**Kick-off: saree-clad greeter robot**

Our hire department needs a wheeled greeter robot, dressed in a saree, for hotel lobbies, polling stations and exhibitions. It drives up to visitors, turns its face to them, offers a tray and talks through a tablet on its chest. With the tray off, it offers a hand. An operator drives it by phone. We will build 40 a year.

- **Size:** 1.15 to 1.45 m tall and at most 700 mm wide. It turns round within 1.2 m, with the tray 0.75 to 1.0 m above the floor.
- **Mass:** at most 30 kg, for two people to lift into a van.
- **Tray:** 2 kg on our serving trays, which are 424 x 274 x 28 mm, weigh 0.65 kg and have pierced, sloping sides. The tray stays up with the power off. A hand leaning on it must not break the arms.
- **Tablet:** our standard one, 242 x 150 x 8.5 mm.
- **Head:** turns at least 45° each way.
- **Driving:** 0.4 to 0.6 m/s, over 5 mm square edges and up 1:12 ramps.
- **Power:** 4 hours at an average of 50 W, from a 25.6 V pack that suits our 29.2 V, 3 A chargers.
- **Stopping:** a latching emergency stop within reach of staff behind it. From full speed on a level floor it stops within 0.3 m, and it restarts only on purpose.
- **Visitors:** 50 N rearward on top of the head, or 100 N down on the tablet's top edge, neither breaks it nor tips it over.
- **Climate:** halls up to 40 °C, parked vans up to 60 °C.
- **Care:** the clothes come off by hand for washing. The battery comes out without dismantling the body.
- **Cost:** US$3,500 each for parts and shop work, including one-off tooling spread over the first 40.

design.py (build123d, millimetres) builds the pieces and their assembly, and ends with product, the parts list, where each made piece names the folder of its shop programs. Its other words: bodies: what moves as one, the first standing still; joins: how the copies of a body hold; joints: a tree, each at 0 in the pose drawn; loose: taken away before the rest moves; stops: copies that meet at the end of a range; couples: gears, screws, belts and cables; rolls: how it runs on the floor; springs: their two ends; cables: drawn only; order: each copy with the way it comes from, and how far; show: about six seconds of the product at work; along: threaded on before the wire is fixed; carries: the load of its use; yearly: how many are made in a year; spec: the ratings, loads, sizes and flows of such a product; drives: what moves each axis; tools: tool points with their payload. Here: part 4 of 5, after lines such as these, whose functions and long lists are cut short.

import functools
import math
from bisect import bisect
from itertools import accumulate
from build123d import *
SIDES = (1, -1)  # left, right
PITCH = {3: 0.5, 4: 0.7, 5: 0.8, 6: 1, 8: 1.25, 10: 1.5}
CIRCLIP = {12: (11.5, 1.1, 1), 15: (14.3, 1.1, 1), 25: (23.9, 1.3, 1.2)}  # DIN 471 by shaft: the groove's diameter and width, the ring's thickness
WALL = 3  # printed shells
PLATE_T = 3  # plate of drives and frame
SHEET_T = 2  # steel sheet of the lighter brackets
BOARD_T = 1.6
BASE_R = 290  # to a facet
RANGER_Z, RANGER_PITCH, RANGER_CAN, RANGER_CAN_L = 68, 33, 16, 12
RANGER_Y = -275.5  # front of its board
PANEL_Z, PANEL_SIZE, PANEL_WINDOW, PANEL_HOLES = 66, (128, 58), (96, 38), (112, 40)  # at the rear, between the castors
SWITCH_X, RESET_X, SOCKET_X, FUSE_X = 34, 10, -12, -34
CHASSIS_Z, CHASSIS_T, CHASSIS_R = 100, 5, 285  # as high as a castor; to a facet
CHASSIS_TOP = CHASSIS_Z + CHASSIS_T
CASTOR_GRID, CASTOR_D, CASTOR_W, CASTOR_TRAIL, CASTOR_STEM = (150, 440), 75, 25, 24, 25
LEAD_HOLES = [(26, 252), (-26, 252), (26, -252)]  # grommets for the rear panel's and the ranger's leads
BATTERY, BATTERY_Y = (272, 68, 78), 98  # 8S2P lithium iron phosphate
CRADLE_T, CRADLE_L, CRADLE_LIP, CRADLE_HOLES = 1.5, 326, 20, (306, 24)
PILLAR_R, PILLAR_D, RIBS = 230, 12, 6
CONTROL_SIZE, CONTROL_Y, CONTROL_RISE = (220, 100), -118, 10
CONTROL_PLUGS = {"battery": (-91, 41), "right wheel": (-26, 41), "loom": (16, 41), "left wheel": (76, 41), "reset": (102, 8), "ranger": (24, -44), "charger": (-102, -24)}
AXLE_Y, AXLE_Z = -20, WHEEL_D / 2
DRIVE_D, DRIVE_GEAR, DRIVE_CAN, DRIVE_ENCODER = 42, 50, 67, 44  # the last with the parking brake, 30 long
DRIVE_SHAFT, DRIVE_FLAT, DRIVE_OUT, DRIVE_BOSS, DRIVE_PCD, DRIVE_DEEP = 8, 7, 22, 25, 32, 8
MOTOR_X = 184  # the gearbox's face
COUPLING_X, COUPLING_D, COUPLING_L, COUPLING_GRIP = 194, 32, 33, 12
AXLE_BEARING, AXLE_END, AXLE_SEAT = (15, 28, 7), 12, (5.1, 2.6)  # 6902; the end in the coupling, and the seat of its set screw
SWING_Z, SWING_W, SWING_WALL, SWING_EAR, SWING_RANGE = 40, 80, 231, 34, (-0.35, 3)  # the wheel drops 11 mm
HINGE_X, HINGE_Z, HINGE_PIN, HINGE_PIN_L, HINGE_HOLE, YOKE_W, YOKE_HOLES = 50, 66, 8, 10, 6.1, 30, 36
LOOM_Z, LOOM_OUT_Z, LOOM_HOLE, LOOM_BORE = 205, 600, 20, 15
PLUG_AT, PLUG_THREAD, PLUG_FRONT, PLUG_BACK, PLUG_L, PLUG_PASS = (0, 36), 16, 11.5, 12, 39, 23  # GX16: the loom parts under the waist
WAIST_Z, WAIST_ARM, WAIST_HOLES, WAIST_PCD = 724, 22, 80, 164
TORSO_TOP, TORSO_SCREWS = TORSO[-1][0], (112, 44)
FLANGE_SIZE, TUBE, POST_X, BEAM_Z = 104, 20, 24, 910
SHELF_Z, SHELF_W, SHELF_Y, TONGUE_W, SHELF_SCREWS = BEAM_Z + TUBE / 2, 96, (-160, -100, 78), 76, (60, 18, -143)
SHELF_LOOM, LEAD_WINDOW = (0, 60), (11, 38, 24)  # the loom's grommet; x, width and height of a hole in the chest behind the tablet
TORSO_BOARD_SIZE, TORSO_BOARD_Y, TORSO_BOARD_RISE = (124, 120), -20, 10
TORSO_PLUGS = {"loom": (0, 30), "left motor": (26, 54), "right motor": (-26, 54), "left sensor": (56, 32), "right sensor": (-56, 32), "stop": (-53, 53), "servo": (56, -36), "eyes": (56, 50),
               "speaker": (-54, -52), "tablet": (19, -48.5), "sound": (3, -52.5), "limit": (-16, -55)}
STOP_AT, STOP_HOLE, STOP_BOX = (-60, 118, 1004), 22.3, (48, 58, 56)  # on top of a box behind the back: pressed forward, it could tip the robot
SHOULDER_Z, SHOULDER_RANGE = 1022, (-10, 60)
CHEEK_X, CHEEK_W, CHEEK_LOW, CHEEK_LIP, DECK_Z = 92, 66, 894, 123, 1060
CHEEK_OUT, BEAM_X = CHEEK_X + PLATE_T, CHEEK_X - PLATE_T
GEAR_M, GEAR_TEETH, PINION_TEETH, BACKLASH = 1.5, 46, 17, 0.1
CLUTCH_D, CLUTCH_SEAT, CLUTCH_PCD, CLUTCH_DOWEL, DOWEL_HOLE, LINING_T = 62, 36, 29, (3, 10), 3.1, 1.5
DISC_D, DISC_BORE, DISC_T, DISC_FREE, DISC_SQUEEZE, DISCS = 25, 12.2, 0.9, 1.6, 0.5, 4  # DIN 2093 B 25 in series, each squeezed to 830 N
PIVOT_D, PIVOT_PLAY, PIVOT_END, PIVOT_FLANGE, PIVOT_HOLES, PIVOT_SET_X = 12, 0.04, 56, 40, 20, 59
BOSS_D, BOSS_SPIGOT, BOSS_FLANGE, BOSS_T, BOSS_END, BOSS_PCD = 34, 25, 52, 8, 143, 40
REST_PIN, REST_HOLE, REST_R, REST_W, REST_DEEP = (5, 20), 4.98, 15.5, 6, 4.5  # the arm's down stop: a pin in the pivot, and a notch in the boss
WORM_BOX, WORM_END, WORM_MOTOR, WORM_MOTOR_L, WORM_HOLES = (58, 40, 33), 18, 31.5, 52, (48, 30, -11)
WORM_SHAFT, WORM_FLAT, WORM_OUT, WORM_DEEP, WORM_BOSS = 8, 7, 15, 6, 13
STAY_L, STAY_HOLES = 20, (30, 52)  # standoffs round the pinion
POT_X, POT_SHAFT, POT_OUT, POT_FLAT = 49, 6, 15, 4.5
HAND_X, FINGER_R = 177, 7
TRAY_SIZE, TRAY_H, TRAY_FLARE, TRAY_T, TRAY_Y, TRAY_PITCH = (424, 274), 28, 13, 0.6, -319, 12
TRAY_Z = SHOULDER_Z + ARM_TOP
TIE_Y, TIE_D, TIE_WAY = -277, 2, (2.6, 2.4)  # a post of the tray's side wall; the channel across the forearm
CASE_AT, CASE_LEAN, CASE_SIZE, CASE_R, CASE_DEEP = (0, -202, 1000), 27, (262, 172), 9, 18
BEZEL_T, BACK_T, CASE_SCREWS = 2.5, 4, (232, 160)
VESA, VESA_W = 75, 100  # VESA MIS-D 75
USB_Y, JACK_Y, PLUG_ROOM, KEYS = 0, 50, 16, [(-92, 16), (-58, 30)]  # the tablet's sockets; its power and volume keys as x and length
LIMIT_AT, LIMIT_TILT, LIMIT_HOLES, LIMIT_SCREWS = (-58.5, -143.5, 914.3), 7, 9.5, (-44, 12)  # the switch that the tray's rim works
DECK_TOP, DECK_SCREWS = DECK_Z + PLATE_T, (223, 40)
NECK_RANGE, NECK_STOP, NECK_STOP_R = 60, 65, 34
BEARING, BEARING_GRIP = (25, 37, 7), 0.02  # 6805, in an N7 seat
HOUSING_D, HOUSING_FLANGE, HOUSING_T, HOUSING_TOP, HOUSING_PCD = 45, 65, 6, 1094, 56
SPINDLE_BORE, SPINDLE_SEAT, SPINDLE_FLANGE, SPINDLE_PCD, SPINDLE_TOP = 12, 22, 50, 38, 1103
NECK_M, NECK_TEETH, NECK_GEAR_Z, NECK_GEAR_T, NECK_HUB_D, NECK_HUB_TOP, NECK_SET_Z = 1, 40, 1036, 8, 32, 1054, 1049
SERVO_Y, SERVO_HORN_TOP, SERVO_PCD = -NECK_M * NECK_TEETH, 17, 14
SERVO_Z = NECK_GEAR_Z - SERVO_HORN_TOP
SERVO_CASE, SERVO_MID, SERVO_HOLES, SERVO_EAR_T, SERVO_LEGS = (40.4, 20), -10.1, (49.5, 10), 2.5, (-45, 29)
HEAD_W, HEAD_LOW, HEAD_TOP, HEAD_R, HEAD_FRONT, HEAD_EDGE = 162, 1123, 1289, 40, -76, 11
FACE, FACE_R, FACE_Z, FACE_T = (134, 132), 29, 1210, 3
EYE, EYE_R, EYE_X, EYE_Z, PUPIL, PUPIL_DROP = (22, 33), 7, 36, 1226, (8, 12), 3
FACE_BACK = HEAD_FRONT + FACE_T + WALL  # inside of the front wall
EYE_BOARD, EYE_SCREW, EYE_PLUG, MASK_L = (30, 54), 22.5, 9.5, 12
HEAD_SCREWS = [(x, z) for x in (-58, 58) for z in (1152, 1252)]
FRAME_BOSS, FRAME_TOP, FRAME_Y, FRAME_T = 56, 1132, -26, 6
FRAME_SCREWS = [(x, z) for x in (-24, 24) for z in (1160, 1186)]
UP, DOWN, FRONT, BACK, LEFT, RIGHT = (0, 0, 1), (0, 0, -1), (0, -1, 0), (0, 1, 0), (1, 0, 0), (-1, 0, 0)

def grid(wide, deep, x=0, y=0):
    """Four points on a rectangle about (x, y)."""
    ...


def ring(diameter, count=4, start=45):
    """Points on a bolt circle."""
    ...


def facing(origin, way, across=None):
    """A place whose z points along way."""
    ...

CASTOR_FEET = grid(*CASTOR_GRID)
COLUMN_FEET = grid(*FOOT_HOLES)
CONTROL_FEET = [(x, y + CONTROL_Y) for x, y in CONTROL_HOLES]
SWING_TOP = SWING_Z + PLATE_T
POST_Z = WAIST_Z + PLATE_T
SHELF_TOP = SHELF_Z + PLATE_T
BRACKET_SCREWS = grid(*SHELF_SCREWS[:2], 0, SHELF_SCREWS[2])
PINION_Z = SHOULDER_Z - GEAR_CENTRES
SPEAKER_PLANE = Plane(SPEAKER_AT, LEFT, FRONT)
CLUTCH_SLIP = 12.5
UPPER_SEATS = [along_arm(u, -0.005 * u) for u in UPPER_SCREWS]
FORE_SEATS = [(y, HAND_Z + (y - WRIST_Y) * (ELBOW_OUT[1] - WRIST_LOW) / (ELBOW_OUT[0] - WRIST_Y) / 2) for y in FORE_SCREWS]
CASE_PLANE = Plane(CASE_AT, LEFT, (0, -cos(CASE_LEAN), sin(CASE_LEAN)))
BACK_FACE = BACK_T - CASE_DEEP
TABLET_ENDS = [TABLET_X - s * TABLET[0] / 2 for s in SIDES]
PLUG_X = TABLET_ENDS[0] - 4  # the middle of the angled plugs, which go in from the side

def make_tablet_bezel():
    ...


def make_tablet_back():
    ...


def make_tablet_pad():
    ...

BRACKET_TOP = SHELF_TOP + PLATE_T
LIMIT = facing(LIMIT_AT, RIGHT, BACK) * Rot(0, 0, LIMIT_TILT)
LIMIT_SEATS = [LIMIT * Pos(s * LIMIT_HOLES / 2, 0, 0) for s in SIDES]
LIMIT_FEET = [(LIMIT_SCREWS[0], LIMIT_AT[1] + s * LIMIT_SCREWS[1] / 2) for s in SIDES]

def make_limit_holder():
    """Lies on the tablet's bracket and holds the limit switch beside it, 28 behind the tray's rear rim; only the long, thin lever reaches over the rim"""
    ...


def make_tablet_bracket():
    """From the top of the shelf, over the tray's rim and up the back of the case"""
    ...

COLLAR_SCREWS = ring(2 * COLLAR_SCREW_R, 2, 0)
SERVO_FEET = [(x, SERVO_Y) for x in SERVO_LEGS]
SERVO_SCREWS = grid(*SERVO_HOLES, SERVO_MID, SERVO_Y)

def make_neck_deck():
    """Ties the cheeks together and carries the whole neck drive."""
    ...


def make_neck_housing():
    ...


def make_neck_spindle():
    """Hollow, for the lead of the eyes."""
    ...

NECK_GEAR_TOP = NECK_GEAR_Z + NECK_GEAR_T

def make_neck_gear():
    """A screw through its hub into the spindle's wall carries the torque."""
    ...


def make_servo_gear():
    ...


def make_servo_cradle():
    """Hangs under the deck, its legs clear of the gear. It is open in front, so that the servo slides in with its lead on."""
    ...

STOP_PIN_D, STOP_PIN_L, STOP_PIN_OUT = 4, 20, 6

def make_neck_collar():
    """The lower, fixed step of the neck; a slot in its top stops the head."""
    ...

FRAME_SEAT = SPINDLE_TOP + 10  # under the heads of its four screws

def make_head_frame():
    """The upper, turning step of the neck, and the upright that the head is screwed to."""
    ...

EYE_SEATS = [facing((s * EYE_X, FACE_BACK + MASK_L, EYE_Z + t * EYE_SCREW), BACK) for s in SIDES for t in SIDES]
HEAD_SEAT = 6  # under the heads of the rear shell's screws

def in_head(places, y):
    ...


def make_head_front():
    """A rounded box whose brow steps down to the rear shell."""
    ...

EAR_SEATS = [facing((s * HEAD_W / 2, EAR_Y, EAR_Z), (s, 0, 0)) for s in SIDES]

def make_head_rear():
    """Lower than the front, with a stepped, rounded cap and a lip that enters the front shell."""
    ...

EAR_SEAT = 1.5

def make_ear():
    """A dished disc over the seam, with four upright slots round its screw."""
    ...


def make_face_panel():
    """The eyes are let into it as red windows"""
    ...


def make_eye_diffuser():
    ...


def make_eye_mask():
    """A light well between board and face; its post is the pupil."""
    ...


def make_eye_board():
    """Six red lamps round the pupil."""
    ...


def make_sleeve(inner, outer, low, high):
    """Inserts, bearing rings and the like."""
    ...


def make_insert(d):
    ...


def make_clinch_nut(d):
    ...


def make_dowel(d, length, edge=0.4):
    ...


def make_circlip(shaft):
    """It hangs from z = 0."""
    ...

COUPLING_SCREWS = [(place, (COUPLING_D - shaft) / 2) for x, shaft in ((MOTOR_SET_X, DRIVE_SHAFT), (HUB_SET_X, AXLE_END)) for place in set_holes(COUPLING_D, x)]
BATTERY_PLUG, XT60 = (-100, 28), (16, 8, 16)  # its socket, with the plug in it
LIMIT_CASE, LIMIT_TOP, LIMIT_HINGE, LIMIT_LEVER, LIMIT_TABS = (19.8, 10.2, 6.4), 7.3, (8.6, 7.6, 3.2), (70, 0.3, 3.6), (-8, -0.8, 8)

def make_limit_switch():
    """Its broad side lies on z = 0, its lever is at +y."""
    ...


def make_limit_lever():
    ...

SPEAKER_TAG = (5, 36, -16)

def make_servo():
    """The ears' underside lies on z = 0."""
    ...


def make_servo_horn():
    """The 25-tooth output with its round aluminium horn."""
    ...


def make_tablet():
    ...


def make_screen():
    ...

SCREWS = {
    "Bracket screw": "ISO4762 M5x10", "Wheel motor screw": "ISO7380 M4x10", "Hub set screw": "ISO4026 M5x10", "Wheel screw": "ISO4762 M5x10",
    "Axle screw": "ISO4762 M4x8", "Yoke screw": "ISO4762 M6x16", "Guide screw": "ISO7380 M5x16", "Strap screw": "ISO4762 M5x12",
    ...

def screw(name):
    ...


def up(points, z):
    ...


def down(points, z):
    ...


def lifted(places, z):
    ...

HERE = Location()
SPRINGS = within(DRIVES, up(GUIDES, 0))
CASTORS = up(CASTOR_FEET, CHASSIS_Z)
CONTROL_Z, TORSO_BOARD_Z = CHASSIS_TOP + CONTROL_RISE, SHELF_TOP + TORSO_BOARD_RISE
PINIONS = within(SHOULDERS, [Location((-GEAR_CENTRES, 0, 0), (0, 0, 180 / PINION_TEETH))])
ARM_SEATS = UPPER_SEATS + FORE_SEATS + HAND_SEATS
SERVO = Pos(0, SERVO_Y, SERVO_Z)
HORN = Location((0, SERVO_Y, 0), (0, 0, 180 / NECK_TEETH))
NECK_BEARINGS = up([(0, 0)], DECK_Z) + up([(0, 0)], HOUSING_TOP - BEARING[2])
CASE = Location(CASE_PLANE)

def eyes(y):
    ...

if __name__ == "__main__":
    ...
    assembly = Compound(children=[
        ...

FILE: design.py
        HERE * make_tablet_bracket(),  # Tablet bracket-1
        *[p * make_clinch_nut(5) for p in up(BRACKET_SCREWS, BRACKET_TOP)],  # Shelf nut
        *[p * screw("Shelf screw") for p in down(BRACKET_SCREWS, SHELF_Z)],  # Shelf screw
        HERE * make_limit_holder(),  # Limit holder-1
        *[p * screw("Limit holder screw") for p in down(LIMIT_FEET, SHELF_TOP)],  # Limit holder screw
        LIMIT * make_limit_switch(),  # Limit switch-1
        LIMIT * make_limit_lever(),  # Limit lever-1
        *[p * screw("Limit screw") for p in lifted(LIMIT_SEATS, LIMIT_CASE[2])],  # Limit screw
        *[CASE * p * make_clinch_nut(4) for p in down(grid(VESA, VESA), -CASE_DEEP - PLATE_T)],  # Mount nut
        CASE * make_tablet_back(),  # Tablet back-1
        *[CASE * p * screw("Mount screw") for p in up(grid(VESA, VESA), BACK_FACE)],  # Mount screw
        CASE * Pos(0, 0, BACK_FACE) * make_tablet_pad(),  # Tablet pad-1
        CASE * make_tablet(),  # Tablet-1
        CASE * make_screen(),  # Screen-1
        CASE * make_tablet_bezel(),  # Tablet bezel-1
        *[CASE * p * make_insert(3) for p in down(grid(*CASE_SCREWS), BACK_FACE)],  # Bezel insert
        *[CASE * p * screw("Case screw") for p in down(grid(*CASE_SCREWS), -CASE_DEEP)],  # Case screw

        Pos(0, 0, DECK_Z) * make_neck_deck(),  # Neck deck-1
        *[p * make_clinch_nut(4) for p in down(grid(*TORSO_SCREWS), DECK_Z)],  # Deck nut
        *[p * screw("Deck screw") for p in up(grid(*DECK_SCREWS), DECK_TOP)],  # Deck screw
        HERE * make_neck_housing(),  # Neck housing-1
        *[p * screw("Housing screw") for p in down(ring(HOUSING_PCD), DECK_Z)],  # Housing screw
        *[p * make_sleeve(29.2, BEARING[1], 0, BEARING[2]) for p in NECK_BEARINGS],  # Neck bearing outer
        *[p * make_sleeve(BEARING[0], 28.8, 0, BEARING[2]) for p in NECK_BEARINGS],  # Neck bearing inner
        HERE * make_neck_spindle(),  # Neck spindle-1
        Pos(0, 0, DECK_Z) * make_circlip(BEARING[0]),  # Circlip-1
        HERE * make_neck_gear(),  # Neck gear-1
        facing((0, NECK_HUB_D / 2, NECK_SET_Z), BACK) * screw("Neck gear screw"),  # Neck gear screw-1
        HERE * make_servo_cradle(),  # Servo cradle-1
        *[p * screw("Cradle screw") for p in up(SERVO_FEET, DECK_TOP)],  # Cradle screw
        SERVO * make_servo(),  # Neck servo-1
        *[p * screw("Servo screw") for p in up(SERVO_SCREWS, SERVO_Z + SERVO_EAR_T)],  # Servo screw
        HORN * Pos(0, 0, SERVO_Z) * make_servo_horn(),  # Servo horn-1
        HORN * make_servo_gear(),  # Servo gear-1
        *[HORN * p * screw("Horn screw") for p in up(ring(SERVO_PCD), NECK_GEAR_TOP)],  # Horn screw
        HERE * make_neck_collar(),  # Neck collar-1
        *[p * screw("Collar screw") for p in down(COLLAR_SCREWS, DECK_Z)],  # Collar screw

        HERE * make_head_frame(),  # Head frame-1
        Pos(0, NECK_STOP_R, SPINDLE_TOP - STOP_PIN_OUT) * make_dowel(STOP_PIN_D, STOP_PIN_L),  # Stop pin-1
        *[p * screw("Spindle screw") for p in up(ring(SPINDLE_PCD), FRAME_SEAT)],  # Spindle screw
        HERE * make_head_front(),  # Head front-1
        *[p * screw("Frame screw") for p in in_head(FRAME_SCREWS, FRAME_Y + FRAME_T)],  # Frame screw
        facing((0, HEAD_FRONT + FACE_T, FACE_Z), FRONT) * make_face_panel(),  # Face panel-1
        *[p * make_eye_diffuser() for p in eyes(HEAD_FRONT + FACE_T)],  # Eye diffuser
        *[p * make_eye_mask() for p in eyes(FACE_BACK + MASK_L)],  # Eye mask
        *[p * make_eye_board() for p in eyes(FACE_BACK + MASK_L + BOARD_T)],  # Eye board
        *[p * screw("Eye screw") for p in lifted(EYE_SEATS, BOARD_T)],  # Eye screw
        *[p * make_insert(3) for p in in_head(HEAD_SCREWS, 0)],  # Head insert
        HERE * make_head_rear(),  # Head rear-1
        *[p * screw("Head screw") for p in in_head(HEAD_SCREWS, HEAD_SEAT)],  # Head screw
        *[p * make_ear() for p in EAR_SEATS],  # Ear
        *[p * screw("Ear screw") for p in lifted(EAR_SEATS, EAR_SEAT)],  # Ear screw
    ])


# ---------------------------------------------------------------- the product

STEEL, ALUMINIUM, BLACK, WHITE = "mild steel S235", "aluminium 6061-T6", "black paint", "#f4f1ee paint"
GOLD, GREEN, OLIVE = "#97792c fabric", "#14241a fabric", "#3a3620 fabric"
MADE = {
    (STEEL, BLACK): ["Swing arm", "Hinge yoke", "Motor bracket", "Battery cradle", "Battery strap", "Column foot", "Column", "Gusset", "Waist plate", "Rib", "Rib foot", "Lower hoop", "Middle hoop", "Upper hoop",
                     "Former ring", "Waist flange", "Post", "Beam", "Beam end", "Shelf", "Cheek"],
    (STEEL, WHITE): ["Rear panel"],
    (STEEL, "zinc steel"): ["Pressure plate", "Clutch cap"],
    ("spring steel", "blackened steel"): ["Wheel spring"],
    ("stainless steel 304", "stainless steel"): ["Sensor tether"],
    ("steel C45", "blackened steel"): ["Shoulder pivot", "Shoulder pinion"],
    ("aluminium 7075-T6", "dark grey anodised aluminium"): ["Shoulder gear", "Clutch hub"],
    ("aluminium 5052-H32", WHITE): ["Base cover", "Tablet bracket"],
    ("aluminium 5052-H32", "aluminium"): ["Chassis", "Arm spine", "Stay plate", "Neck deck"],
    (ALUMINIUM, "aluminium"): ["Wheel hub", "Axle housing", "Spring guide", "Pillar", "Shoulder boss", "Neck housing", "Neck spindle"],
    ("acetal (POM)", "white plastic"): ["Neck gear", "Servo gear"],
    ("ABS", WHITE): [*(f"{side} {part}" for side in ("Left", "Right") for part in ("upper arm", "forearm", "upper lid", "forearm lid", "hand")), "Tablet bezel", "Tablet back", "Neck collar", "Head frame", "Head front", "Head rear", "Ear"],
    ("ABS", "#14201a paint"): ["Chest shell", "Back shell"],
    ("ABS", "black plastic"): ["Waist drum", "Ranger holder", "Limit holder", "Servo cradle", "Eye mask"],
    ("acrylic", "#0c0a0a plastic"): ["Face panel"],
    ("acrylic", "#d2281e plastic"): ["Eye diffuser"],
    ("foam", "black foam"): ["Battery pad", "Tablet pad"],
    ("fabric", GOLD): ["Skirt", "Hip braid", "Sash lace"],
    ("fabric", GREEN): ["Sash", "Hip drape"],
    ("fabric", OLIVE): ["Waistband"],
    ("FR4", "green plastic"): ["Control board", "Torso board", "Eye board"],
}


def thread(d, points, start, end, male=False, pitch=None):
    return [{"male": male, "d": d, "pitch": pitch or PITCH[d], "from": [x, y, start], "to": [x, y, end]} for x, y in points]


def bought(name, material, finish, grams, threads=(), **more):
    return {"bought": name, "material": material, "finish": finish, "grams": grams, **({"threads": threads} if threads else {}), **more}


def standoff(d, length, material, finish, grams):
    return bought(f"hexagon standoff M{d} x {length}, male-female", material, finish, grams, thread(d, MIDDLE, 0, -6, True) + thread(d, MIDDLE, length, length - 2.5 * d))


MIDDLE = [(0, 0)]
WHEEL_MOTOR = "planetary gear motor 42 mm, 24 V, 60 rpm, 5 N m, with power-off brake that holds 2 N m at the output, and encoder with 3.3 V push-pull outputs"
WORM_GEAR_MOTOR = "self-locking worm gear motor 24 V, 10 rpm, 3.5 N m, 0.6 A, gearbox 58 x 40"
HOBBY_SERVO = "metal-geared digital hobby servo 5 V, 2 N m, 180 deg, with aluminium horn"
DRIVE_WHEEL = "drive wheel 150 x 26, rubber tyre on a nylon rim"
CASTOR = "stem castor 75 x 25, swivelling with 24 offset, rubber tyre, M10 x 25, 60 kg"
RESET_BUTTON = "momentary push button for a 12 mm hole, flush, 2 A"
MICROSWITCH = "microswitch 20 x 10 with a long lever of 70, 5 A, 2.8 mm tabs"
STOP_BUTTON = "emergency stop button for a 22 mm hole, 40 mm twist-release head, 1 NC contact 10 A"
ROCKER_SWITCH = "round snap-in rocker switch for a 23 mm hole, on-off, 16 A"
POTENTIOMETER = "rotary potentiometer 16 mm, 10k linear, D shaft, M7"
TABLET_NAME = "tablet computer 9.6 inch 16:10, 242 x 150 x 8.5, with camera and microphone, USB 5 V 2 A"
BOUGHT = {
    "Wheel motor": bought(WHEEL_MOTOR, "steel", "zinc steel", 852, thread(4, ring(DRIVE_PCD), 0, -DRIVE_DEEP)),
    "Wheel motor shaft": bought(WHEEL_MOTOR, "steel", "steel", 12),
    "Wheel rim": bought(DRIVE_WHEEL, "PA6", "grey plastic", 85),
    "Tyre": bought(DRIVE_WHEEL, "rubber", "black rubber", 185),
    "Coupling": bought("Oldham coupling 32 x 33, bores 8 and 12, for M5 set screws, 7 N m", "aluminium", "aluminium", 52,
                       [{"male": False, "d": 5, "pitch": PITCH[5], "from": list(place.position), "to": list((place * Pos(0, 0, -wall)).position)} for place, wall in COUPLING_SCREWS]),
    "Hinge screw": bought("shoulder screw 8 x 10, M6, ISO 7379, 12.9", "steel", "blackened steel", 11, thread(6, MIDDLE, -2.6, -11, True)),
    "Bump sleeve": bought("polyurethane rubber tube 16 x 9.5, 90 Shore A, 56 long", "rubber", "#c8862a rubber", 8),
    "Castor head": bought(CASTOR, "steel", "zinc steel", 63, thread(10, MIDDLE, 0, CASTOR_STEM, True)),
    "Castor fork": bought(CASTOR, "steel", "zinc steel", 118),
    "Castor wheel": bought(CASTOR, "rubber", "grey rubber", 101),
    "Battery": bought("LiFePO4 battery pack 25.6 V 12 Ah with protection board, thermistor and XT60 socket", "PVC", "#2a55a8 plastic", 2500),
    "Control standoff": standoff(3, CONTROL_RISE, "brass", "brass", 2.1),
    "Torso standoff": standoff(3, TORSO_BOARD_RISE, "brass", "brass", 2.1),
    "Stay": bought("hexagon standoff M4 x 20, female-female, 7 across flats, brass", "brass", "brass", 5.5, thread(4, MIDDLE, 0, 10) + thread(4, MIDDLE, STAY_L, STAY_L - 10)),
    "Ultrasonic ranger": bought("ultrasonic distance sensor module 40 kHz, 5 V 15 mA", "FR4", "black plastic", 10),
    "Main switch": bought(ROCKER_SWITCH, "PA6", "black plastic", 6),
    "Switch rocker": bought(ROCKER_SWITCH, "PA6", "black plastic", 2.5),
    "Reset button": bought(RESET_BUTTON, "stainless steel 304", "stainless steel", 5, thread(12, MIDDLE, 0, -12, True, 0.75)),
    "Reset cap": bought(RESET_BUTTON, "stainless steel 304", "stainless steel", 0.8),
    "Reset nut": bought(RESET_BUTTON, "brass", "nickel", 1.1, thread(12, MIDDLE, 0, 3, pitch=0.75)),
    "Limit switch": bought(MICROSWITCH, "PA6", "black plastic", 1.6),
    "Limit lever": bought(MICROSWITCH, "stainless steel 304", "stainless steel", 0.6),
    "Charge socket": bought("DC charging socket 5.5 x 2.5, M12 panel mount, 30 V 5 A", "PA6", "black plastic", 5, thread(12, MIDDLE, 0, -10, True, 1)),
    "Fuse holder": bought("panel fuse holder 5 x 20, M12, with 10 A slow fuse", "PA6", "black plastic", 6, thread(12, MIDDLE, 0, -10, True, 1)),
    "Panel nut": bought("panel nut M12 x 1", "brass", "nickel", 1.5, thread(12, MIDDLE, 0, 4.3, pitch=1)),
    "Waist socket": bought("GX aviation connector, 16 mm panel socket, 8 pins, 125 V, 5 A", "zinc", "nickel", 11.7, thread(PLUG_THREAD, MIDDLE, 0, PLUG_FRONT, True, 1)),
    "Socket nut": bought("panel nut M16 x 1, 18 across flats, 2 thick", "brass", "nickel", 1.4, thread(PLUG_THREAD, MIDDLE, 0, 2, pitch=1)),
    "Waist plug": bought("GX aviation plug GX16-8, 8 contacts, 7 mm cable, 200 V, 5 A", "zinc", "nickel", 23.7, thread(PLUG_THREAD, MIDDLE, PLUG_FRONT - 6, PLUG_FRONT, pitch=1)),
    "Chassis grommet": bought("rubber grommet 22 x 15, for a 20 mm hole in 5 mm plate", "rubber", "black rubber", 2),
    "Column grommet": bought("rubber grommet for a 20 mm hole, 20 x 15, 1.5 mm panel", "rubber", "black rubber", 1.8),
    "Loom grommet": bought("rubber grommet 23 x 15, for a 20 mm hole in 3 mm plate", "rubber", "black rubber", 1.7),
    "Band tape": bought("sew-on hook-and-loop tape 50 wide, a pair 46 long", "fabric", "black fabric", 1.5),
    "Waist cord": bought("twisted cotton cord 7 mm", "fabric", OLIVE, 40),
    "Necklace": bought("necklace of 12 mm gilt plastic beads", "ABS", "#c9a23a plastic", 25),
    "Loudspeaker": bought("loudspeaker 78 mm, 8 ohm, 10 W", "steel", "black paint", 178),
    "Stop button": bought(STOP_BUTTON, "PA6", "yellow plastic", 14, thread(22, MIDDLE, 0, -13, True, 1.5)),
    "Stop head": bought(STOP_BUTTON, "PA6", "red plastic", 14),
    "Stop nut": bought(STOP_BUTTON, "PA6", "black plastic", 4, thread(22, MIDDLE, -WALL, -WALL - 6, pitch=1.5)),
    "Stop contacts": bought(STOP_BUTTON, "PA6", "dark grey plastic", 17),
    "Shoulder bush": bought("flanged sintered bush 12 x 18 x 12, flange 24 x 3", "sintered bronze", "bronze", 15),
    **{name: bought("flanged plain bush 8 x 10 x 5.5, flange 15, plastic", "PA6", "grey plastic", 0.4) for name in ("Pinion bush", "Hinge bush")},
    "Shoulder motor": bought(WORM_GEAR_MOTOR, "zinc", "zinc steel", 390, thread(4, grid(*WORM_HOLES), 0, -WORM_DEEP)),
    "Shoulder motor shaft": bought(WORM_GEAR_MOTOR, "steel", "steel", 19),
    "Spring pin": bought("slotted spring pin ISO 8752 4 x 32, heavy duty, 11.24 kN", "spring steel", "blackened steel", 1.9),
    "Clutch lining": bought("friction lining ring 62 x 36.2 x 1.5, dry, for torque limiters", "phenolic", "brown plastic", 5.6),
    "Disc spring": bought("disc spring DIN 2093 B 25 x 12.2 x 0.9, 1.6 high when free, 862 N", "spring steel", "blackened steel", 2.64),
    "Shoulder stop pin": bought("hardened dowel pin {} m6 x {}, steel, ISO 8734".format(*REST_PIN), "steel", "steel", 3.08),
    "Angle sensor": bought(POTENTIOMETER, "steel", "zinc steel", 6, thread(7, MIDDLE, 0, 6, True, 0.75)),
    "Sensor shaft": bought(POTENTIOMETER, "aluminium", "aluminium", 1.3),
    "Sensor nut": bought("panel nut M7 x 0.75", "steel", "zinc steel", 0.7, thread(7, MIDDLE, 0, 2, pitch=0.75)),
    "Tray": bought("serving tray 424 x 274, pressed stainless steel with a pierced rim", "stainless steel 304", "stainless steel", 650),
    "Tablet": bought(TABLET_NAME, "aluminium", "black plastic", 420),
    "Screen": bought(TABLET_NAME, "glass", "#8f9496 plastic", 60),
    **{name: bought("shaft circlip DIN 471 {0} x {3}, groove {1} x {2}".format(shaft, *CIRCLIP[shaft]), "spring steel", "blackened steel", grams, flexible=True)
       for name, shaft, grams in (("Circlip", BEARING[0], 1.9), ("Hub circlip", AXLE_BEARING[0], 0.7), ("Clutch circlip", PIVOT_D, 0.5))},
    "Neck servo": bought(HOBBY_SERVO, "PA6", "black plastic", 59),
    "Servo horn": bought(HOBBY_SERVO, "aluminium", "aluminium", 4, thread(3, ring(SERVO_PCD), SERVO_HORN_TOP, SERVO_HORN_TOP - 5)),
}
CLINCHED = {  # thread, count on each plate, and the plates that have them
    "Bracket nut": (5, 4, ["Swing arm-1", "Swing arm-2"]), "Yoke nut": (6, 2, ["Hinge yoke-1", "Hinge yoke-2"]), "Beam nut": (5, 4, ["Beam end-1", "Beam end-2"]),
    "Strap nut": (5, 4, ["Chassis-1"]), "Holder nut": (4, 2, ["Chassis-1"]), "Cover nut": (4, 4, ["Base cover-1"]),
    "Waist nut": (6, 4, ["Waist flange-1"]), "Drum nut": (5, 3, ["Waist plate-1"]), "Shelf nut": (5, 4, ["Tablet bracket-1"]), "Cheek nut": (5, 2, ["Cheek-1", "Cheek-2"]), "Deck nut": (4, 4, ["Neck deck-1"]), "Mount nut": (4, 4, ["Tablet bracket-1"]),
}
STANDARD = {**SCREWS, **{name: f"CLINCH M{d}" for name, (d, _, _) in CLINCHED.items()}, "Column nut": "ISO7040 M8", "Drum insert": "INSERT M4x6", "Arm insert": "INSERT M4x6", "Bezel insert": "INSERT M3x5", "Head insert": "INSERT M3x5",
            "Neck bearing outer": "BEARING 6805", "Neck bearing inner": "BEARING 6805", "Stop pin": f"ISO2338 {STOP_PIN_D}x{STOP_PIN_L}", "Clutch dowel": "ISO2338 {}x{}".format(*CLUTCH_DOWEL),
            "Wheel bearing outer": "BEARING 6902", "Wheel bearing inner": "BEARING 6902", "Castor nut": "ISO7040 M10", "Hinge nut": "ISO7040 M6"}
SIDE_NAMES = ("Left", "Right")


def copies(name, count=1, block=0):
    """The copies of one side or place: block counts from 0."""
    return [f"{name}-{block * count + k + 1}" for k in range(count)]


def each(block, *names):
    """One copy of each name, or as many as stand after it in a pair."""
    return [copy for name in names for copy in (copies(name, 1, block) if isinstance(name, str) else copies(*name, block))]


def joined(how, many, one):
    return [[copy, one, how] for copy in many]


def put(what, way=None, travel=30):
    step = {"put": [what] if isinstance(what, str) else what}
    return {**step, "from": list(way), "travel": travel} if way else step


def led_in(what, *path):
    """Several straight moves, from its place outward."""
    return {"put": [what] if isinstance(what, str) else what, "path": [list(move) for move in path]}


def laid(what, how):
    return {"put": [what], "in_place": how}


def group(name, first, *steps):
    return {"group": name, "steps": [put(first), *steps]}


def nuts(name, way, block=0):
    """Self-clinching nuts go in while their plate is still loose."""
    return put(copies(name, CLINCHED[name][1], block), way, 8)


def against(way):
    return tuple(-c for c in way)


def arm_copies(k):
    side = SIDE_NAMES[k]
    return [f"{side} {part}-1" for part in ("upper arm", "forearm", "hand", "upper lid", "forearm lid")]


def arm_inserts(k):
    """Those of the upper arm, the forearm and the hand."""
    inserts, upper, fore = copies("Arm insert", len(ARM_SEATS), k), len(UPPER_SEATS), len(FORE_SEATS)
    return inserts[:upper], inserts[upper:upper + fore], inserts[upper + fore:]


def bearing_steps(name, k, shaft, housing, bearing, clip, out, travel):
    """No press load goes through the balls. The first bearing is pressed onto the bare shaft by its inner ring, and with the shaft into the housing by a
    forked plate between the shaft's flange and its outer ring. The fork stays in while a sleeve presses the second bearing home by both rings."""
    second, first = (each(2 * k + n, f"{bearing} outer", f"{bearing} inner") for n in range(2))
    return [group(f"{name} shaft", each(k, shaft), put(first, against(out), travel)),
            group(name, each(k, housing), put(f"@{name} shaft", out, travel), put(second, against(out), travel), put(each(k, clip), against(out)))]

def drive_steps(k):
    """A drive is built on the bench with its springs, and goes under the chassis as one."""
    out, inward, side = (SIDES[k], 0, 0), (-SIDES[k], 0, 0), SIDE_NAMES[k]
    across = [(0, -s * SIDES[k], 0) for s in SIDES]
    set_steps = [put(copy, way) for copy, way in zip(copies("Hub set screw", 4, k), [UP, across[0]] * 2)]
    return [*bearing_steps(f"{side} axle", k, "Wheel hub", "Axle housing", "Wheel bearing", "Hub circlip", out, 50),
            group(f"{side} motor", each(k, "Motor bracket"), put(each(k, "Wheel motor", "Wheel motor shaft"), inward), put(copies("Wheel motor screw", 4, k), out)),
            group(f"{side} yoke", each(k, "Hinge yoke"), nuts("Yoke nut", DOWN, k), *(put(copy, against(way), 10) for copy, way in zip(copies("Hinge bush", 2, k), across))),
            group(f"{side} drive", each(k, "Swing arm"), nuts("Bracket nut", DOWN, k), put(f"@{side} axle", out), put(copies("Axle screw", 4, k), inward), put(each(k, "Coupling"), inward), *set_steps[2:],
                  led_in(f"@{side} motor", (-SIDES[k] * (COUPLING_GRIP + 2), 0, 0), (0, 0, 70)), put(copies("Bracket screw", 4, k), UP), *set_steps[:2],
                  put(f"@{side} yoke", UP, 60), put(copies("Hinge nut", 2, k), inward), *(put(copy, way) for copy, way in zip(copies("Hinge screw", 2, k), across)),
                  put(each(k, "Wheel rim", "Tyre"), out), put(copies("Wheel screw", 4, k), out),
                  put(copies("Spring guide", 2, k), DOWN, 70), put(copies("Bump sleeve", 2, k), UP, 70), put(copies("Wheel spring", 2, k), UP, 70)),
            put(f"@{side} drive", DOWN, 60), put(copies("Yoke screw", 2, k), UP), put(copies("Guide screw", 2, k), UP)]


def shoulder_steps(k):
    """A shoulder is built on its cheek at the bench, with its arm, and is screwed to the beam from outside."""
    out, inward, side = (SIDES[k], 0, 0), (-SIDES[k], 0, 0), SIDE_NAMES[k]
    (inner, outer), linings, stay_screws = copies("Shoulder bush", 2, k), copies("Clutch lining", 2, k), copies("Stay screw", 4, k)
    upper, fore, hand, upper_lid, fore_lid = arm_copies(k)
    shells = [group(f"{shell[:-2]} shell", shell, put(inserts, inward)) for shell, inserts in zip((upper, fore, hand), arm_inserts(k))]
    return [*shells, group(f"{side} arm", each(k, "Shoulder pivot"), put(each(k, "Shoulder stop pin"), out), put(each(k, "Arm spine"), out), put(copies("Pivot screw", 4, k), out), *(put("@" + shell["group"], way, 50) for shell, way in zip(shells, (out, out, FRONT))),
                           put(upper_lid, inward, 120), put(fore_lid, inward), put(copies("Arm screw", len(ARM_SEATS), k), inward)),
            group(f"{side} boss", each(k, "Shoulder boss"), put(inner, inward), put(outer, out)),
            group(f"{side} clutch hub", each(k, "Clutch hub"), put(copies("Clutch dowel", 2, k), inward)),
            group(f"{side} stay plate", each(k, "Stay plate"), put(each(k, "Pinion bush"), out)),
            group(f"{side} sensor", each(k, "Sensor tether"), put(each(k, "Angle sensor", "Sensor shaft"), inward), put(each(k, "Sensor nut"), out)),
            group(f"{side} shoulder", each(k, "Cheek"), nuts("Cheek nut", DOWN, k), put(each(k, "Shoulder motor", "Shoulder motor shaft"), out), put(copies("Shoulder motor screw", 4, k), inward), put(each(k, "Shoulder pinion"), inward),
                  *(put(copy, axis.direction) for copy, axis in zip(copies("Pinion set screw", 2, k), (PINIONS[k].x_axis, PINIONS[k].y_axis))), put(f"@{side} boss", out), put(copies("Boss screw", 4, k), inward),
                  put(copies("Stay", 4, k), inward), put(copies("Cheek screw", 4, k), out), put(f"@{side} arm", out, 110), put(f"@{side} clutch hub", inward, 40), put(each(k, "Spring pin"), (0, -SIDES[k], 0), 40),
                  *(put(copy, inward, 40) for copy in (linings[0], *each(k, "Shoulder gear"), linings[1], *each(k, "Pressure plate", ("Disc spring", DISCS), "Clutch cap", "Clutch circlip"))),
                  put(f"@{side} stay plate", inward), put(stay_screws[:2], inward), put(f"@{side} sensor", inward), put(each(k, "Sensor set screw"), UP), put(stay_screws[2:], inward)),
            put(f"@{side} shoulder", out, 80), put(copies("Beam screw", 4, k), out)]


def hinge(name, on, moves, at, axis, **more):
    return {"name": name, "type": "hinge", "on": on, "moves": moves, "at": list(at), "axis": list(axis), **more}


CASE_FRONT = tuple(CASE_PLANE.z_dir)
CASE_REAR = against(CASE_FRONT)
LIMBS = [(k, s, name.lower()) for k, (s, name) in enumerate(zip(SIDES, SIDE_NAMES))]
CASTOR_ENDS = [(k, x, y, f"{'rear' if y > 0 else 'front'} {'left' if x > 0 else 'right'}") for k, (x, y) in enumerate(CASTOR_FEET)]
HOOPS = ["Lower hoop-1", "Middle hoop-1", "Upper hoop-1"]
SHOULDER_RATIO, GEAR_EFFICIENCY = GEAR_TEETH / PINION_TEETH, 0.9


def lead(d, colour, *points, on="base"):
    """A cable through points (x, y, z), or (x, y, z, body); it leaves and arrives along its first and last stretch."""
    places = [Vector(p[:3]) for p in points]
    ways = [(b - a).normalized() for a, b in zip(places, places[1:])]
    turns = [ways[0], *((u + v).normalized() for u, v in zip(ways, ways[1:])), ways[-1]]
    return {"d": d, "finish": f"{colour} rubber", "through": [[p[3] if p[3:] else on, list(p[:3]), list(way)] for p, way in zip(points, turns)]}


def control_plug(name, dx=0, rise=24, dy=0):
    """The last two points of a lead that comes down into its plug."""
    x, y = CONTROL_PLUGS[name]
    return [(x + dx, y + dy + CONTROL_Y, CONTROL_Z + BOARD_T + z) for z in (rise, 0)]


def torso_plug(name, dx=0, rise=12, dy=0):
    x, y = TORSO_PLUGS[name]
    return [(x + dx, y + dy + TORSO_BOARD_Y, TORSO_BOARD_Z + BOARD_T + z) for z in (rise, 0)]


def eye_plug(x):
    return [(x, FACE_BACK + MASK_L + BOARD_T + y, EYE_Z - EYE_SCREW) for y in (10, 0)]


def in_case(*place):
    return tuple(CASE_PLANE.from_local_coords(place))


def wrist_tie(s, side):
    """Round a post of the tray's side wall, through the channel and round the forearm; its tail is cut short."""
    loop = [(172, 0, -45.2), (191, 0, -45.2), (198.5, 2, -38), (198.8, 5, -12), (202.5, 6, 2), (202, 6, 7.5), (197.5, 4, 8), (197.5, -4, 8), (202, -6, 7.5), (202, -5, 1.5), (196, 0, -1.3), (188, 0, -1.3),
            (166, 0, -1.3), (158, 0, -1.3), (153.6, 0, -6), (153.6, 0, -39), (158, 0, -45), (167, 0, -46.5), (172, -3, -49), (176, -12, -52)]
    return lead(TIE_D, "black", *[(s * x, TIE_Y + y, TRAY_Z + z) for x, y, z in loop], on=f"{side} arm")


def through_chassis(hole, dx, dy):
    """Two points of a lead that rises through one of the chassis's grommets."""
    x, y = LEAD_HOLES[hole]
    return [(x + dx, y + dy, z) for z in (CHASSIS_Z - 5, CHASSIS_TOP + 6)]


def loom_tie(z):
    """Round the loom and the left post, so that the loom doesn't hang on its plug."""
    near, far, side = POST_X - TUBE / 2, POST_X + TUBE / 2 + 1.5, TUBE / 2 + 1.5
    loop = [(POST_X + 1, -side), (far - 2, -side), (far, 2 - side), (far, side - 2), (far - 2, side), (near, side), (LOOM_X - 3, 4), (LOOM_X - 3, -4), (near, -side), (POST_X - 1, -side)]
    return lead(TIE_D, "black", *[(x, y, z) for x, y in loop])


LOOM_D, LOOM_TIES = 7, (800, 825)
LOOM_X = POST_X - (TUBE + LOOM_D) / 2 - 0.2
PANEL_OUT, BATTERY_TOP = BASE_R + SHEET_T, CHASSIS_TOP + CRADLE_T + BATTERY[2] + XT60[2]
PLUS, MINUS = [(BATTERY_PLUG[0] + dx, BATTERY_Y + BATTERY_PLUG[1], BATTERY_TOP) for dx in (-3.6, 3.6)]
FUSE_TAG, SOCKET_TAG, SWITCH_TAG, RESET_TAG = PANEL_OUT - 29, PANEL_OUT - 17, PANEL_OUT - 23, PANEL_OUT - 22
ENCODER_X = MOTOR_X - DRIVE_GEAR - DRIVE_CAN - DRIVE_ENCODER - 2
WORM_TAG = (CHEEK_OUT + WORM_BOX[2] / 2, PINION_Z + WORM_END - WORM_BOX[0] - WORM_MOTOR_L - 8)
SPEAKER_TAGS = [tuple(SPEAKER_PLANE.from_local_coords((s * SPEAKER_TAG[0], *SPEAKER_TAG[1:]))) for s in SIDES]
LIMIT_TAGS = [tuple((LIMIT * Pos(x, -10, LIMIT_HINGE[2])).position) for x in LIMIT_TABS[::2]]
BOARD_FRONT, SOCKET_Z = TORSO_BOARD_Y - TORSO_BOARD_SIZE[1] / 2, TORSO_BOARD_Z + BOARD_T + 3

# Rails
#   24 V: battery 25.6 V 12 Ah > 10 A slow fuse, as holder and plug are rated > main switch > control board, on 1.5 mm2 cores. Each thinner branch has its
#     own fuse there: the loom's 24 V 2 A, its motor rail 3 A, its 5 V 3 A, the 5 V converter 2 A, the parking brakes 1 A, the charger 4 A.
#     The controller reads the pack's voltage, shows it on the tablet, and sounds a buzzer when it runs low.
#   Charging, 29.2 V 3 A: socket > diode on the control board > fuses > battery, with the main switch on or off.
#   Stop: 24 V > stop button > latch relay, which holds itself and is pulled in only by the reset button > the coils of the motor relay and of both brake relays.
#     Releasing the stop button starts nothing. Both controllers read the stop line and the motor rail, take their commands away at a stop, and refuse to
#     start if the rail stays up. The radio controller also drops the relays when the radio is lost or a charger is plugged in. The logic stays on.
#   Motor rail, for all five drives: 24 V through the 16 A motor relay, 7.3 A at rated torque and 9.4 A at most. It is charged through 100 ohm before
#     the relay closes, and clamped by a 30 V suppressor.
#   5 V: step-down converter on the control board; 3.3 V from it for the radio controller.
# Loads
#   Wheel motors, 2.8 A, limited to 3.6 A: a DRV8871 each on the control board, which keeps up 2.3 A, or 4 N m; one eight-core lead each, with the parking brake's two cores, the encoder's 3.3 V and two inputs.
#     The controller ramps them at 0.5 m/s2. Stopped or switched off, a brake relay takes each motor off its driver and puts it on 56 ohm:
#     1.1 N m at full speed, which stops the robot in 0.2 m with all wheels down.
#   Parking brakes, 24 V 0.25 A each on a 1 A fuse: current opens them for driving. A timer closes them 1 s after every stop; without power they close at once.
#   Shoulder motors, 0.6 A, limited to 0.85 A: a DRV8871 each on the torso board, two cores each. Their angle sensors: 5 V, analogue inputs, three cores each.
#     Limit switch, two cores: when it opens, two gates take the command to lift away from both drivers.
#   Neck servo, 5 V 2 A from a converter on the motor rail: pulse output of the torso board. Eyes, 5 V 0.1 A: its transistor, one lead through the hollow spindle.
#   Loudspeaker, 8 ohm, 7 W: class D TPA3122 on the torso board, which loses under 1 W. Ultrasonic ranger: 5 V, trigger and echo on the control board.
#   Tablet: a USB lead from a dedicated charging port, 5 V 2 A, and a 3.5 mm lead for its sound; it talks to the controller by radio.
#   Loom, eight cores of 0.5 mm2 up the column and through a 5 A plug under the waist: motor rail, 24 V, 5 V, two returns, stop line and a serial pair.
# The leads of loudspeaker and stop button are long enough to be plugged in with their shell 150 mm away. Those of the tablet and the limit switch are
# plugged in at the board first, hang out of the chest, and get their other end from outside.
CABLES = [
    lead(3, "red", (FUSE_X + 1.1, FUSE_TAG, PANEL_Z + 3), (-31, 257, 73), (-29, 250, 83), *through_chassis(1, -2, -3), (-36, 225, 140), (-80, 178, 170), (-100, 154, 214), (PLUS[0], PLUS[1] + 2, 212), PLUS),
    lead(3, "red", (FUSE_X + 1.1, FUSE_TAG, PANEL_Z - 3), (-26, FUSE_TAG + 1, 62), (-10, 266, 55), (10, 268, 55), (24, SWITCH_TAG, 61), (SWITCH_X - 3.15, SWITCH_TAG, PANEL_Z - 3.5)),
    lead(3, "red", (SWITCH_X - 3.15, SWITCH_TAG, PANEL_Z + 3.5), (29, 263, 73), (29, 255, 83), *through_chassis(0, 3, 0), (34, 225, 140), (44, 176, 170), (44, 125, 208), (-40, 62, 208), (-84, -20, 180), *control_plug("battery", -2)),
    lead(3, "black", MINUS, (MINUS[0], MINUS[1] - 2, 212), (-92, 98, 220), (-84, 20, 186), (-86, -50, 156), *control_plug("battery", 2)),
    *(lead(2, colour, (SOCKET_X + 1.1, SOCKET_TAG, PANEL_Z + 3 * s), (-13 - s, 269, PANEL_Z + 2 + 3 * s), (-20 - 1.5 * s, 259, 81), *through_chassis(1, 2 - 1.2 * s, 3), (-28 - 1.2 * s, 228, 146), (-100, 172, 172 + 1.2 * s), (-128, 120, 208 + 1.2 * s),
           (-124, 20, 186 + 1.2 * s), (-108, -110, 160 + 1.2 * s), *control_plug("charger", dy=-2 - 2 * s)) for s, colour in zip(SIDES, ("red", "black"))),
    lead(3, "orange", (FUSE_X + 1.1, FUSE_TAG, PANEL_Z - 3), (-27, FUSE_TAG - 2, 67), (-26, 256, 80), *through_chassis(1, -3, 2), (-42, 228, 140), (-104, 172, 164), (-134, 120, 203), (-130, 20, 180), (-110, -108, 153), *control_plug("charger", rise=22, dy=4)),
    *(lead(1.8, "blue", (RESET_X + 2.5 * s, RESET_TAG, PANEL_Z), (RESET_X + 2.5 * s, 264, 67), (19 + 1.5 * s, 254, 80), *through_chassis(0, s - 2, 0), (28 + s, 226, 144), (52 + s, 176, 176), (62 + s, 120, 204), (78 + s, 30, 190),
           (104 + s, -75, 160), *control_plug("reset", dy=1.25 * s)) for s in SIDES),
    *(lead(5, "grey", *[(s * x, AXLE_Y + y, z) for x, y, z in ((ENCODER_X, -9.5, AXLE_Z + 10), (ENCODER_X - 1, -17, AXLE_Z + 10), (ENCODER_X + 5, -26, 85.5), (ENCODER_X + 19, -30.5, 86), (68, -27, 87), (94, -29, 90), (110, -28, 112), (96, -30, 146))],
           (s * 10 + CONTROL_PLUGS[f"{side} wheel"][0], -64, 156), *control_plug(f"{side} wheel")) for _, s, side in LIMBS),
    lead(3.5, "grey", (0, RANGER_Y + BOARD_T + 5, RANGER_Z + 8), (1, -263, 76), (16, -253, 80), *through_chassis(2, 0, 0), (26, -235, 138), (25, -190, 152), *control_plug("ranger")),
    lead(LOOM_D, "black", *control_plug("loom")[::-1], (11, -64, 184), (2, -32, LOOM_Z - 1), (0, -14, LOOM_Z + 2), (0, 5, 232), (0, 0, 300), (0, 0, 500), (0, -5, 573), (0, 14, LOOM_OUT_Z - 2), (0, 31, LOOM_OUT_Z + 3), (0, 46, 630),
         *[(*PLUG_AT, POST_Z - PLUG_L - z) for z in (18, 1)]),
    lead(LOOM_D, "black", *[(*PLUG_AT, POST_Z + PLUG_BACK + z) for z in (0, 12)], (5, 16, 778), *[(LOOM_X, 0, z) for z in LOOM_TIES], (4, 32, 864), (*SHELF_LOOM, 900), (*SHELF_LOOM, 948), (0, 33, 976), *torso_plug("loom", rise=14)),
    *(lead(1.8, colour, (s * WORM_TAG[0], 10 * t, WORM_TAG[1]), (s * (WORM_TAG[0] - 2), 10 * t, 864), (s * 96, 10 * t + 4, 857), (s * 76, 26 + 2 * t, 876), (s * 62, 50 + 2 * t, 924), (s * 42, 54 + 2 * t, 954), *torso_plug(f"{side} motor", 1.25 * t, 14))
      for _, s, side in LIMBS for t, colour in zip(SIDES, ("red", "black"))),
    *(lead(3, "grey", (s * (POT_X - 2), 0, SHOULDER_Z - 16), (s * (POT_X - 3), 0, 997), (s * 48, 6, 972), *torso_plug(f"{side} sensor")) for _, s, side in LIMBS),
    *(lead(1.4, colour, (SERVO_MID + SERVO_CASE[0] / 2, SERVO_Y + dy, SERVO_Z - 22), (20, SERVO_Y - 1 + dy, SERVO_Z - 23), (46, -52 + dy, 978), *torso_plug("servo", dy=1.6 * dy)) for dy, colour in ((-1.5, "orange"), (0, "red"), (1.5, "brown"))),
    *(lead(1.8, "yellow", (STOP_AT[0] + 14 * s, STOP_AT[1] - 4.85, STOP_AT[2] - 43), (STOP_AT[0] + 13 * s, 105, 961), (-61 + 4 * s, 86, 959), (-62 + s, 68 + s, 930), (-66, 66 + s, 885), (-80, 62 + s, 868), (-92, 58 + s, 888),
           (-86, 52 + s, 945), (-68, 42 + s, 968), *torso_plug("stop", 2 * s, 20)) for s in SIDES),
    *(lead(1.8, colour, tag, (tag[0] - 1, tag[1] + 1, 909 + s), (-60, -66 + s, 906), (-76, -52 + s, 870), (-80, -48 + s, 838), (-92, -48 + s, 830), (-100, -52 + s, 850), (-92, -66 + s, 925), (-74, -72 + s, 964), *torso_plug("speaker", rise=18, dy=1.5 * s))
      for s, tag, colour in zip(SIDES, SPEAKER_TAGS, ("red", "black"))),
    *(lead(d, "white", in_case(TABLET_ENDS[0], y, -7), in_case(PLUG_X + 0.5, y, -9), in_case(PLUG_X, y, -22), in_case(-106, y - 6, -40), (-40, -160 + y / 5, 960 + y / 3), (x, -140, SOCKET_Z), (x, -112, SOCKET_Z),
           (TORSO_PLUGS[plug][0], BOARD_FRONT - 10, SOCKET_Z), (TORSO_PLUGS[plug][0], BOARD_FRONT, SOCKET_Z)) for plug, d, y, x in (("tablet", 4, USB_Y, 18), ("sound", 3, JACK_Y, 4))),
    *(lead(1.4, "blue", tag, (tag[0], tag[1], 936), (-50, -144 - 2 * s, 944), (-20, -142 - s, 936), (s - 3, -132, 931), (s - 3, -110, 930), (s - 12, -94, 946), (s - 15, -83, 953), *torso_plug("limit", 2 * s)) for s, tag in zip(SIDES, LIMIT_TAGS)),
    lead(3, "black", *torso_plug("eyes")[::-1], (40, 22, 975), (-4, 14, 994), (-16, 2, 1004), (-4, 0, 1018), (0, 0, NECK_GEAR_Z), (0, 0, FRAME_TOP, "head"), (8, 4, 1170, "head"), (35, -12, 1200, "head"), *[(*p, "head") for p in eye_plug(EYE_X + EYE_PLUG)]),
    lead(3, "black", *eye_plug(EYE_X - EYE_PLUG)[::-1], (0, -32, 1206), *eye_plug(EYE_PLUG - EYE_X), on="head"),
    # Cable ties, drawn as cords; the tray's two are releasable, and open by hand
    *(wrist_tie(s, side) for _, s, side in LIMBS),
    *(loom_tie(z) for z in LOOM_TIES),
]

product = {
    "name": "Saree-clad greeter robot",
    "yearly": 40,
    "pieces": {
        **{name: {"folder": name.lower().replace(" ", "_"), "material": material, "finish": finish} for (material, finish), names in MADE.items() for name in names},
        **{name: {"bought": size} for name, size in STANDARD.items()},
        **BOUGHT,
    },
    "bodies": {
        "base": ["Chassis-1"],
        **{f"{side} swing arm": each(k, "Swing arm", ("Hinge screw", 2), ("Hinge nut", 2), ("Bracket nut", 4), "Motor bracket", ("Bracket screw", 4), "Wheel motor", ("Wheel motor screw", 4),
                                     "Axle housing", ("Axle screw", 4), ("Wheel bearing outer", 2)) for k, _, side in LIMBS},
        **{f"{side} wheel": each(k, "Wheel motor shaft", "Coupling", ("Hub set screw", 4), "Wheel hub", ("Wheel bearing inner", 2), "Hub circlip", "Wheel rim", "Tyre", ("Wheel screw", 4)) for k, _, side in LIMBS},
        **{f"{end} fork": each(k, "Castor fork") for k, *_, end in CASTOR_ENDS},
        **{f"{end} castor wheel": each(k, "Castor wheel") for k, *_, end in CASTOR_ENDS},
        **{f"{side} arm": arm_copies(k) + each(k, "Shoulder pivot", "Shoulder stop pin", "Clutch hub", "Spring pin", ("Clutch lining", 2), "Shoulder gear", "Pressure plate", ("Clutch dowel", 2), ("Disc spring", DISCS), "Clutch cap", "Clutch circlip",
                                               "Sensor shaft", "Sensor set screw", "Arm spine", ("Pivot screw", 4), ("Arm insert", len(ARM_SEATS)), ("Arm screw", len(ARM_SEATS))) for k, _, side in LIMBS},
        **{f"{side} pinion": each(k, "Shoulder motor shaft", "Shoulder pinion", ("Pinion set screw", 2)) for k, _, side in LIMBS},
        "head": each(0, "Neck spindle", ("Neck bearing inner", 2), "Circlip", "Neck gear", "Neck gear screw", "Head frame", "Stop pin", ("Spindle screw", 4), "Head front", ("Frame screw", 4), "Face panel", ("Eye diffuser", 2),
                     ("Eye mask", 2), ("Eye board", 2), ("Eye screw", 4), ("Head insert", 4), "Head rear", ("Head screw", 4), ("Ear", 2), ("Ear screw", 2)),
        "servo output": each(0, "Servo horn", "Servo gear", ("Horn screw", 4)),
        "tray": ["Tray-1"],
        "stop head": ["Stop head-1"],
        "rocker": ["Switch rocker-1"],
        "reset cap": ["Reset cap-1"],
        "limit lever": ["Limit lever-1"],
    },
    "joins": [
        *joined("weld", ["Column foot-1", "Waist plate-1", *copies("Gusset", 2)], "Column-1"), *joined("weld", copies("Gusset", 2), "Column foot-1"),
        *(join for k in range(RIBS) for join in joined("weld", [*each(k, "Rib foot"), *HOOPS, "Former ring-1"], f"Rib-{k + 1}")),
        *joined("weld", copies("Post", 2), "Waist flange-1"), *joined("weld", each(0, ("Post", 2), ("Beam end", 2), "Shelf"), "Beam-1"),
        *(join for name, (_, count, plates) in CLINCHED.items() for k, plate in enumerate(plates) for join in joined("press", copies(name, count, k), plate)),
        *joined("press", copies("Drum insert", 2), "Waist drum-1"), *joined("press", copies("Bezel insert", 4), "Tablet bezel-1"), *joined("press", copies("Head insert", 4), "Head front-1"),
        *(join for k, _, _ in LIMBS for shell, inserts in zip(arm_copies(k), arm_inserts(k)) for join in joined("press", inserts, shell)),
        # Bushes, dowels and spring pins are sold oversize, and the bearings' inner rings are a light press fit: all are drawn at their nominal size
        *(join for k, _, _ in LIMBS for pair, seat in (("Shoulder bush", "Shoulder boss"), ("Hinge bush", "Hinge yoke"), ("Clutch dowel", "Clutch hub"), ("Wheel bearing outer", "Axle housing"), ("Wheel bearing inner", "Wheel hub"))
          for join in joined("press", copies(pair, 2, k), f"{seat}-{k + 1}")),
        *([*each(k, "Bump sleeve", "Spring guide"), "press"] for k in range(len(SPRINGS))),
        *([*each(k, *pair), "press"] for k, _, _ in LIMBS for pair in (("Pinion bush", "Stay plate"), ("Spring pin", "Clutch hub"), ("Spring pin", "Shoulder pivot"), ("Shoulder stop pin", "Shoulder pivot"))),
        *joined("press", copies("Neck bearing outer", 2), "Neck housing-1"), *joined("press", copies("Neck bearing inner", 2), "Neck spindle-1"), ["Stop pin-1", "Head frame-1", "glue"],
        *joined("glue", each(0, "Face panel", ("Eye diffuser", 2)), "Head front-1"), ["Battery pad-1", "Battery strap-1", "glue"], ["Tablet pad-1", "Tablet back-1", "glue"],  # all by adhesive tape
        ["Main switch-1", "Rear panel-1", "snap"], *joined("snap", copies("Column grommet", 2), "Column-1"), ["Loom grommet-1", "Shelf-1", "snap"],
        *joined("snap", copies("Chassis grommet", len(LEAD_HOLES)), "Chassis-1"),
        # The sash is only pinned to the band, and comes off for the skirt or the shells
        *joined("sew", each(0, "Skirt", "Hip drape", "Band tape", "Sash"), "Waistband-1"), ["Hip braid-1", "Hip drape-1", "sew"], ["Sash lace-1", "Sash-1", "sew"],
        ["Waist cord-1", "Waistband-1", "tie"], *(["Necklace-1", shell, "rests"] for shell in each(0, "Chest shell", "Back shell")),
    ],
    "joints": [
        # A wheel drops only where the floor dips under it
        *(hinge(f"{side} swing", "base", f"{side} swing arm", (s * HINGE_X, AXLE_Y, HINGE_Z), (0, s, 0), range=list(SWING_RANGE)) for _, s, side in LIMBS),
        *(hinge(f"{side} wheel", f"{side} swing arm", f"{side} wheel", (s * SWING_WALL, AXLE_Y, AXLE_Z), LEFT) for _, s, side in LIMBS),
        *(hinge(f"{end} swivel", "base", f"{end} fork", (x, y, CHASSIS_Z), UP) for _, x, y, end in CASTOR_ENDS),
        *(hinge(f"{end} castor wheel", f"{end} fork", f"{end} castor wheel", (x, y + CASTOR_TRAIL, CASTOR_D / 2), LEFT) for _, x, y, end in CASTOR_ENDS),
        # The whole range is for a bare arm, which shakes hands. The shoulders creep through their first two degrees of lift: if the tray is on, even
        # 15 mm short of its lugs, its rim opens the limit switch there, and both can only be lowered.
        *(hinge(f"{side} shoulder", "base", f"{side} arm", (s * BOSS_END, 0, SHOULDER_Z), RIGHT, range=list(SHOULDER_RANGE)) for _, s, side in LIMBS),
        *(hinge(f"{side} pinion", "base", f"{side} pinion", (s * CHEEK_OUT, 0, PINION_Z), RIGHT) for _, s, side in LIMBS),
        hinge("neck", "base", "head", (0, 0, HOUSING_TOP), UP, range=[-NECK_RANGE, NECK_RANGE]),
        hinge("neck servo", "base", "servo output", (0, SERVO_Y, NECK_GEAR_Z), UP),
        # The tray lies on both arms against their lugs, and is drawn off their pegs for a handshake once its two ties are opened
        {"name": "tray", "type": "slide", "on": "left arm", "moves": "tray", "at": [0, TRAY_Y, TRAY_Z], "axis": list(FRONT), "range": [0, 300], "loose": True},
        {"name": "stop", "type": "slide", "on": "base", "moves": "stop head", "at": list(STOP_AT), "axis": list(DOWN), "range": [0, 5]},
        hinge("main switch", "base", "rocker", (SWITCH_X, BASE_R + SHEET_T, PANEL_Z), RIGHT, range=[0, 20]),
        {"name": "reset", "type": "slide", "on": "base", "moves": "reset cap", "at": [RESET_X, PANEL_OUT, PANEL_Z], "axis": list(FRONT), "range": [0, 1.5]},
        hinge("limit switch", "base", "limit lever", (LIMIT * Pos(LIMIT_HINGE)).position, RIGHT, range=[0, LIMIT_TILT - 0.5]),
    ],
    "stops": [
        *({"joint": f"{side} swing", "at": end, "between": [f"Swing arm-{k + 1}", f"{piece}-{2 * k + 1}"]} for k, _, side in LIMBS for end, piece in zip(SWING_RANGE, ("Bump sleeve", "Spring guide"))),
        *({"joint": f"{side} shoulder", "at": SHOULDER_RANGE[0], "between": each(k, "Shoulder stop pin", "Shoulder boss")} for k, _, side in LIMBS),
    ],
    "springs": [{"copy": f"Wheel spring-{n + 1}", "from": [f"{LIMBS[n // 2][2]} swing arm", [p.position.X, p.position.Y, SWING_TOP]], "to": ["base", [p.position.X, p.position.Y, CHASSIS_Z]]} for n, p in enumerate(SPRINGS)],
    "couples": [
        *({"follows": f"{side} pinion", "drive": f"{side} shoulder", "ratio": -SHOULDER_RATIO, "between": each(k, "Shoulder pinion", "Shoulder gear")} for k, _, side in LIMBS),
        {"follows": "neck servo", "drive": "neck", "ratio": -1, "between": ["Servo gear-1", "Neck gear-1"]},
    ],
    "rolls": {"along": list(FRONT), "wheels": [[f"{side} wheel", f"Tyre-{k + 1}"] for k, _, side in LIMBS] + [[f"{end} castor wheel", f"Castor wheel-{k + 1}"] for k, *_, end in CASTOR_ENDS]},
    "drives": [
        *({"joint": f"{side} wheel", "by": each(k, "Wheel motor", "Wheel motor shaft"), "rated": 4, "peak": 6, "speed": 360, "brake": True} for k, _, side in LIMBS),
        *({"joint": f"{side} shoulder", "by": each(k, "Shoulder motor", "Shoulder motor shaft"), "rated": round(3.5 * SHOULDER_RATIO * GEAR_EFFICIENCY, 1), "peak": CLUTCH_SLIP,
           "speed": round(60 / SHOULDER_RATIO), "brake": True} for k, _, side in LIMBS),  # it has no brake, but its worm locks itself
        {"joint": "neck", "by": ["Neck servo-1", "Servo horn-1"], "rated": 1, "peak": 2 * GEAR_EFFICIENCY, "speed": 60},
    ],
    "tools": [{"on": f"{side.title()} hand-1", "at": [s * HAND_X, TRAY_Y, TRAY_Z], "payload_kg": 1} for _, s, side in LIMBS],  # 2 kg on the tray
    "carries": [{"on": ["Tray-1"], "newtons": 20}],
    "cables": CABLES,
    "order": [
        put("Chassis-1"), nuts("Strap nut", DOWN), nuts("Holder nut", UP), put(copies("Chassis grommet", len(LEAD_HOLES)), UP),
        group("Column top", "Waist plate-1", nuts("Drum nut", DOWN)),
        group("Column", "Column foot-1", put("Column-1", UP), put(copies("Gusset", 2), UP), put("@Column top", UP), put("Column grommet-1", FRONT), put("Column grommet-2", BACK)),
        put("@Column", UP), put(copies("Column bolt", 4), DOWN, 22), *(led_in(copy, (0, 0, 90), (0, 6 * y, 0)) for copy, (_, y) in zip(copies("Column nut", 4), COLUMN_FEET)),
        *drive_steps(0), *drive_steps(1),
        *(put(each(k, "Castor head", "Castor fork", "Castor wheel"), DOWN) for k, *_ in CASTOR_ENDS), put(copies("Castor nut", len(CASTORS)), UP),
        group("Strap", "Battery strap-1", put("Battery pad-1", DOWN)),
        put("Battery cradle-1", UP, 120), put("Battery-1", UP, 120), put("@Strap", UP, 120), put(copies("Strap screw", 4), UP),
        put(copies("Control standoff", len(CONTROL_FEET)), UP), put("Control board-1", UP), put(copies("Control board screw", len(CONTROL_FEET)), UP),
        group("Ranger", "Ranger holder-1", put("Ultrasonic ranger-1", BACK), put(copies("Ranger screw", 2), BACK)), put("@Ranger", DOWN), put(copies("Holder screw", 2), DOWN),
        put(copies("Pillar", RIBS), UP), put(copies("Pillar screw", RIBS), DOWN, 15),
        group("Cover", "Base cover-1", nuts("Cover nut", FRONT)), put("@Cover", UP, WAIST_Z),

        group("Panel", "Rear panel-1", put(each(0, "Main switch", "Switch rocker"), BACK), put(each(0, "Charge socket", "Fuse holder"), BACK, 40), put(copies("Panel nut", 2), FRONT, 40),
              put(each(0, "Reset button", "Reset cap"), BACK), put("Reset nut-1", FRONT)),
        put("@Panel", BACK, 40), put(copies("Panel screw", 4), BACK),
        group("Former", "Former ring-1", put(copies("Rib", RIBS), DOWN), *(put(hoop_name, UP, WAIST_Z) for hoop_name in HOOPS), put(copies("Rib foot", RIBS), DOWN)),
        put("@Former", UP, WAIST_Z), put(copies("Cover screw", RIBS), UP),
        group("Drum", "Waist drum-1", put("Drum insert-1", BACK), put("Drum insert-2", FRONT)), put("@Drum", UP), put(copies("Drum screw", 3), UP),
        group("Flange", "Waist flange-1", nuts("Waist nut", UP)), *(group(f"{side.title()} beam end", each(k, "Beam end"), nuts("Beam nut", (-s, 0, 0), k)) for k, s, side in LIMBS),
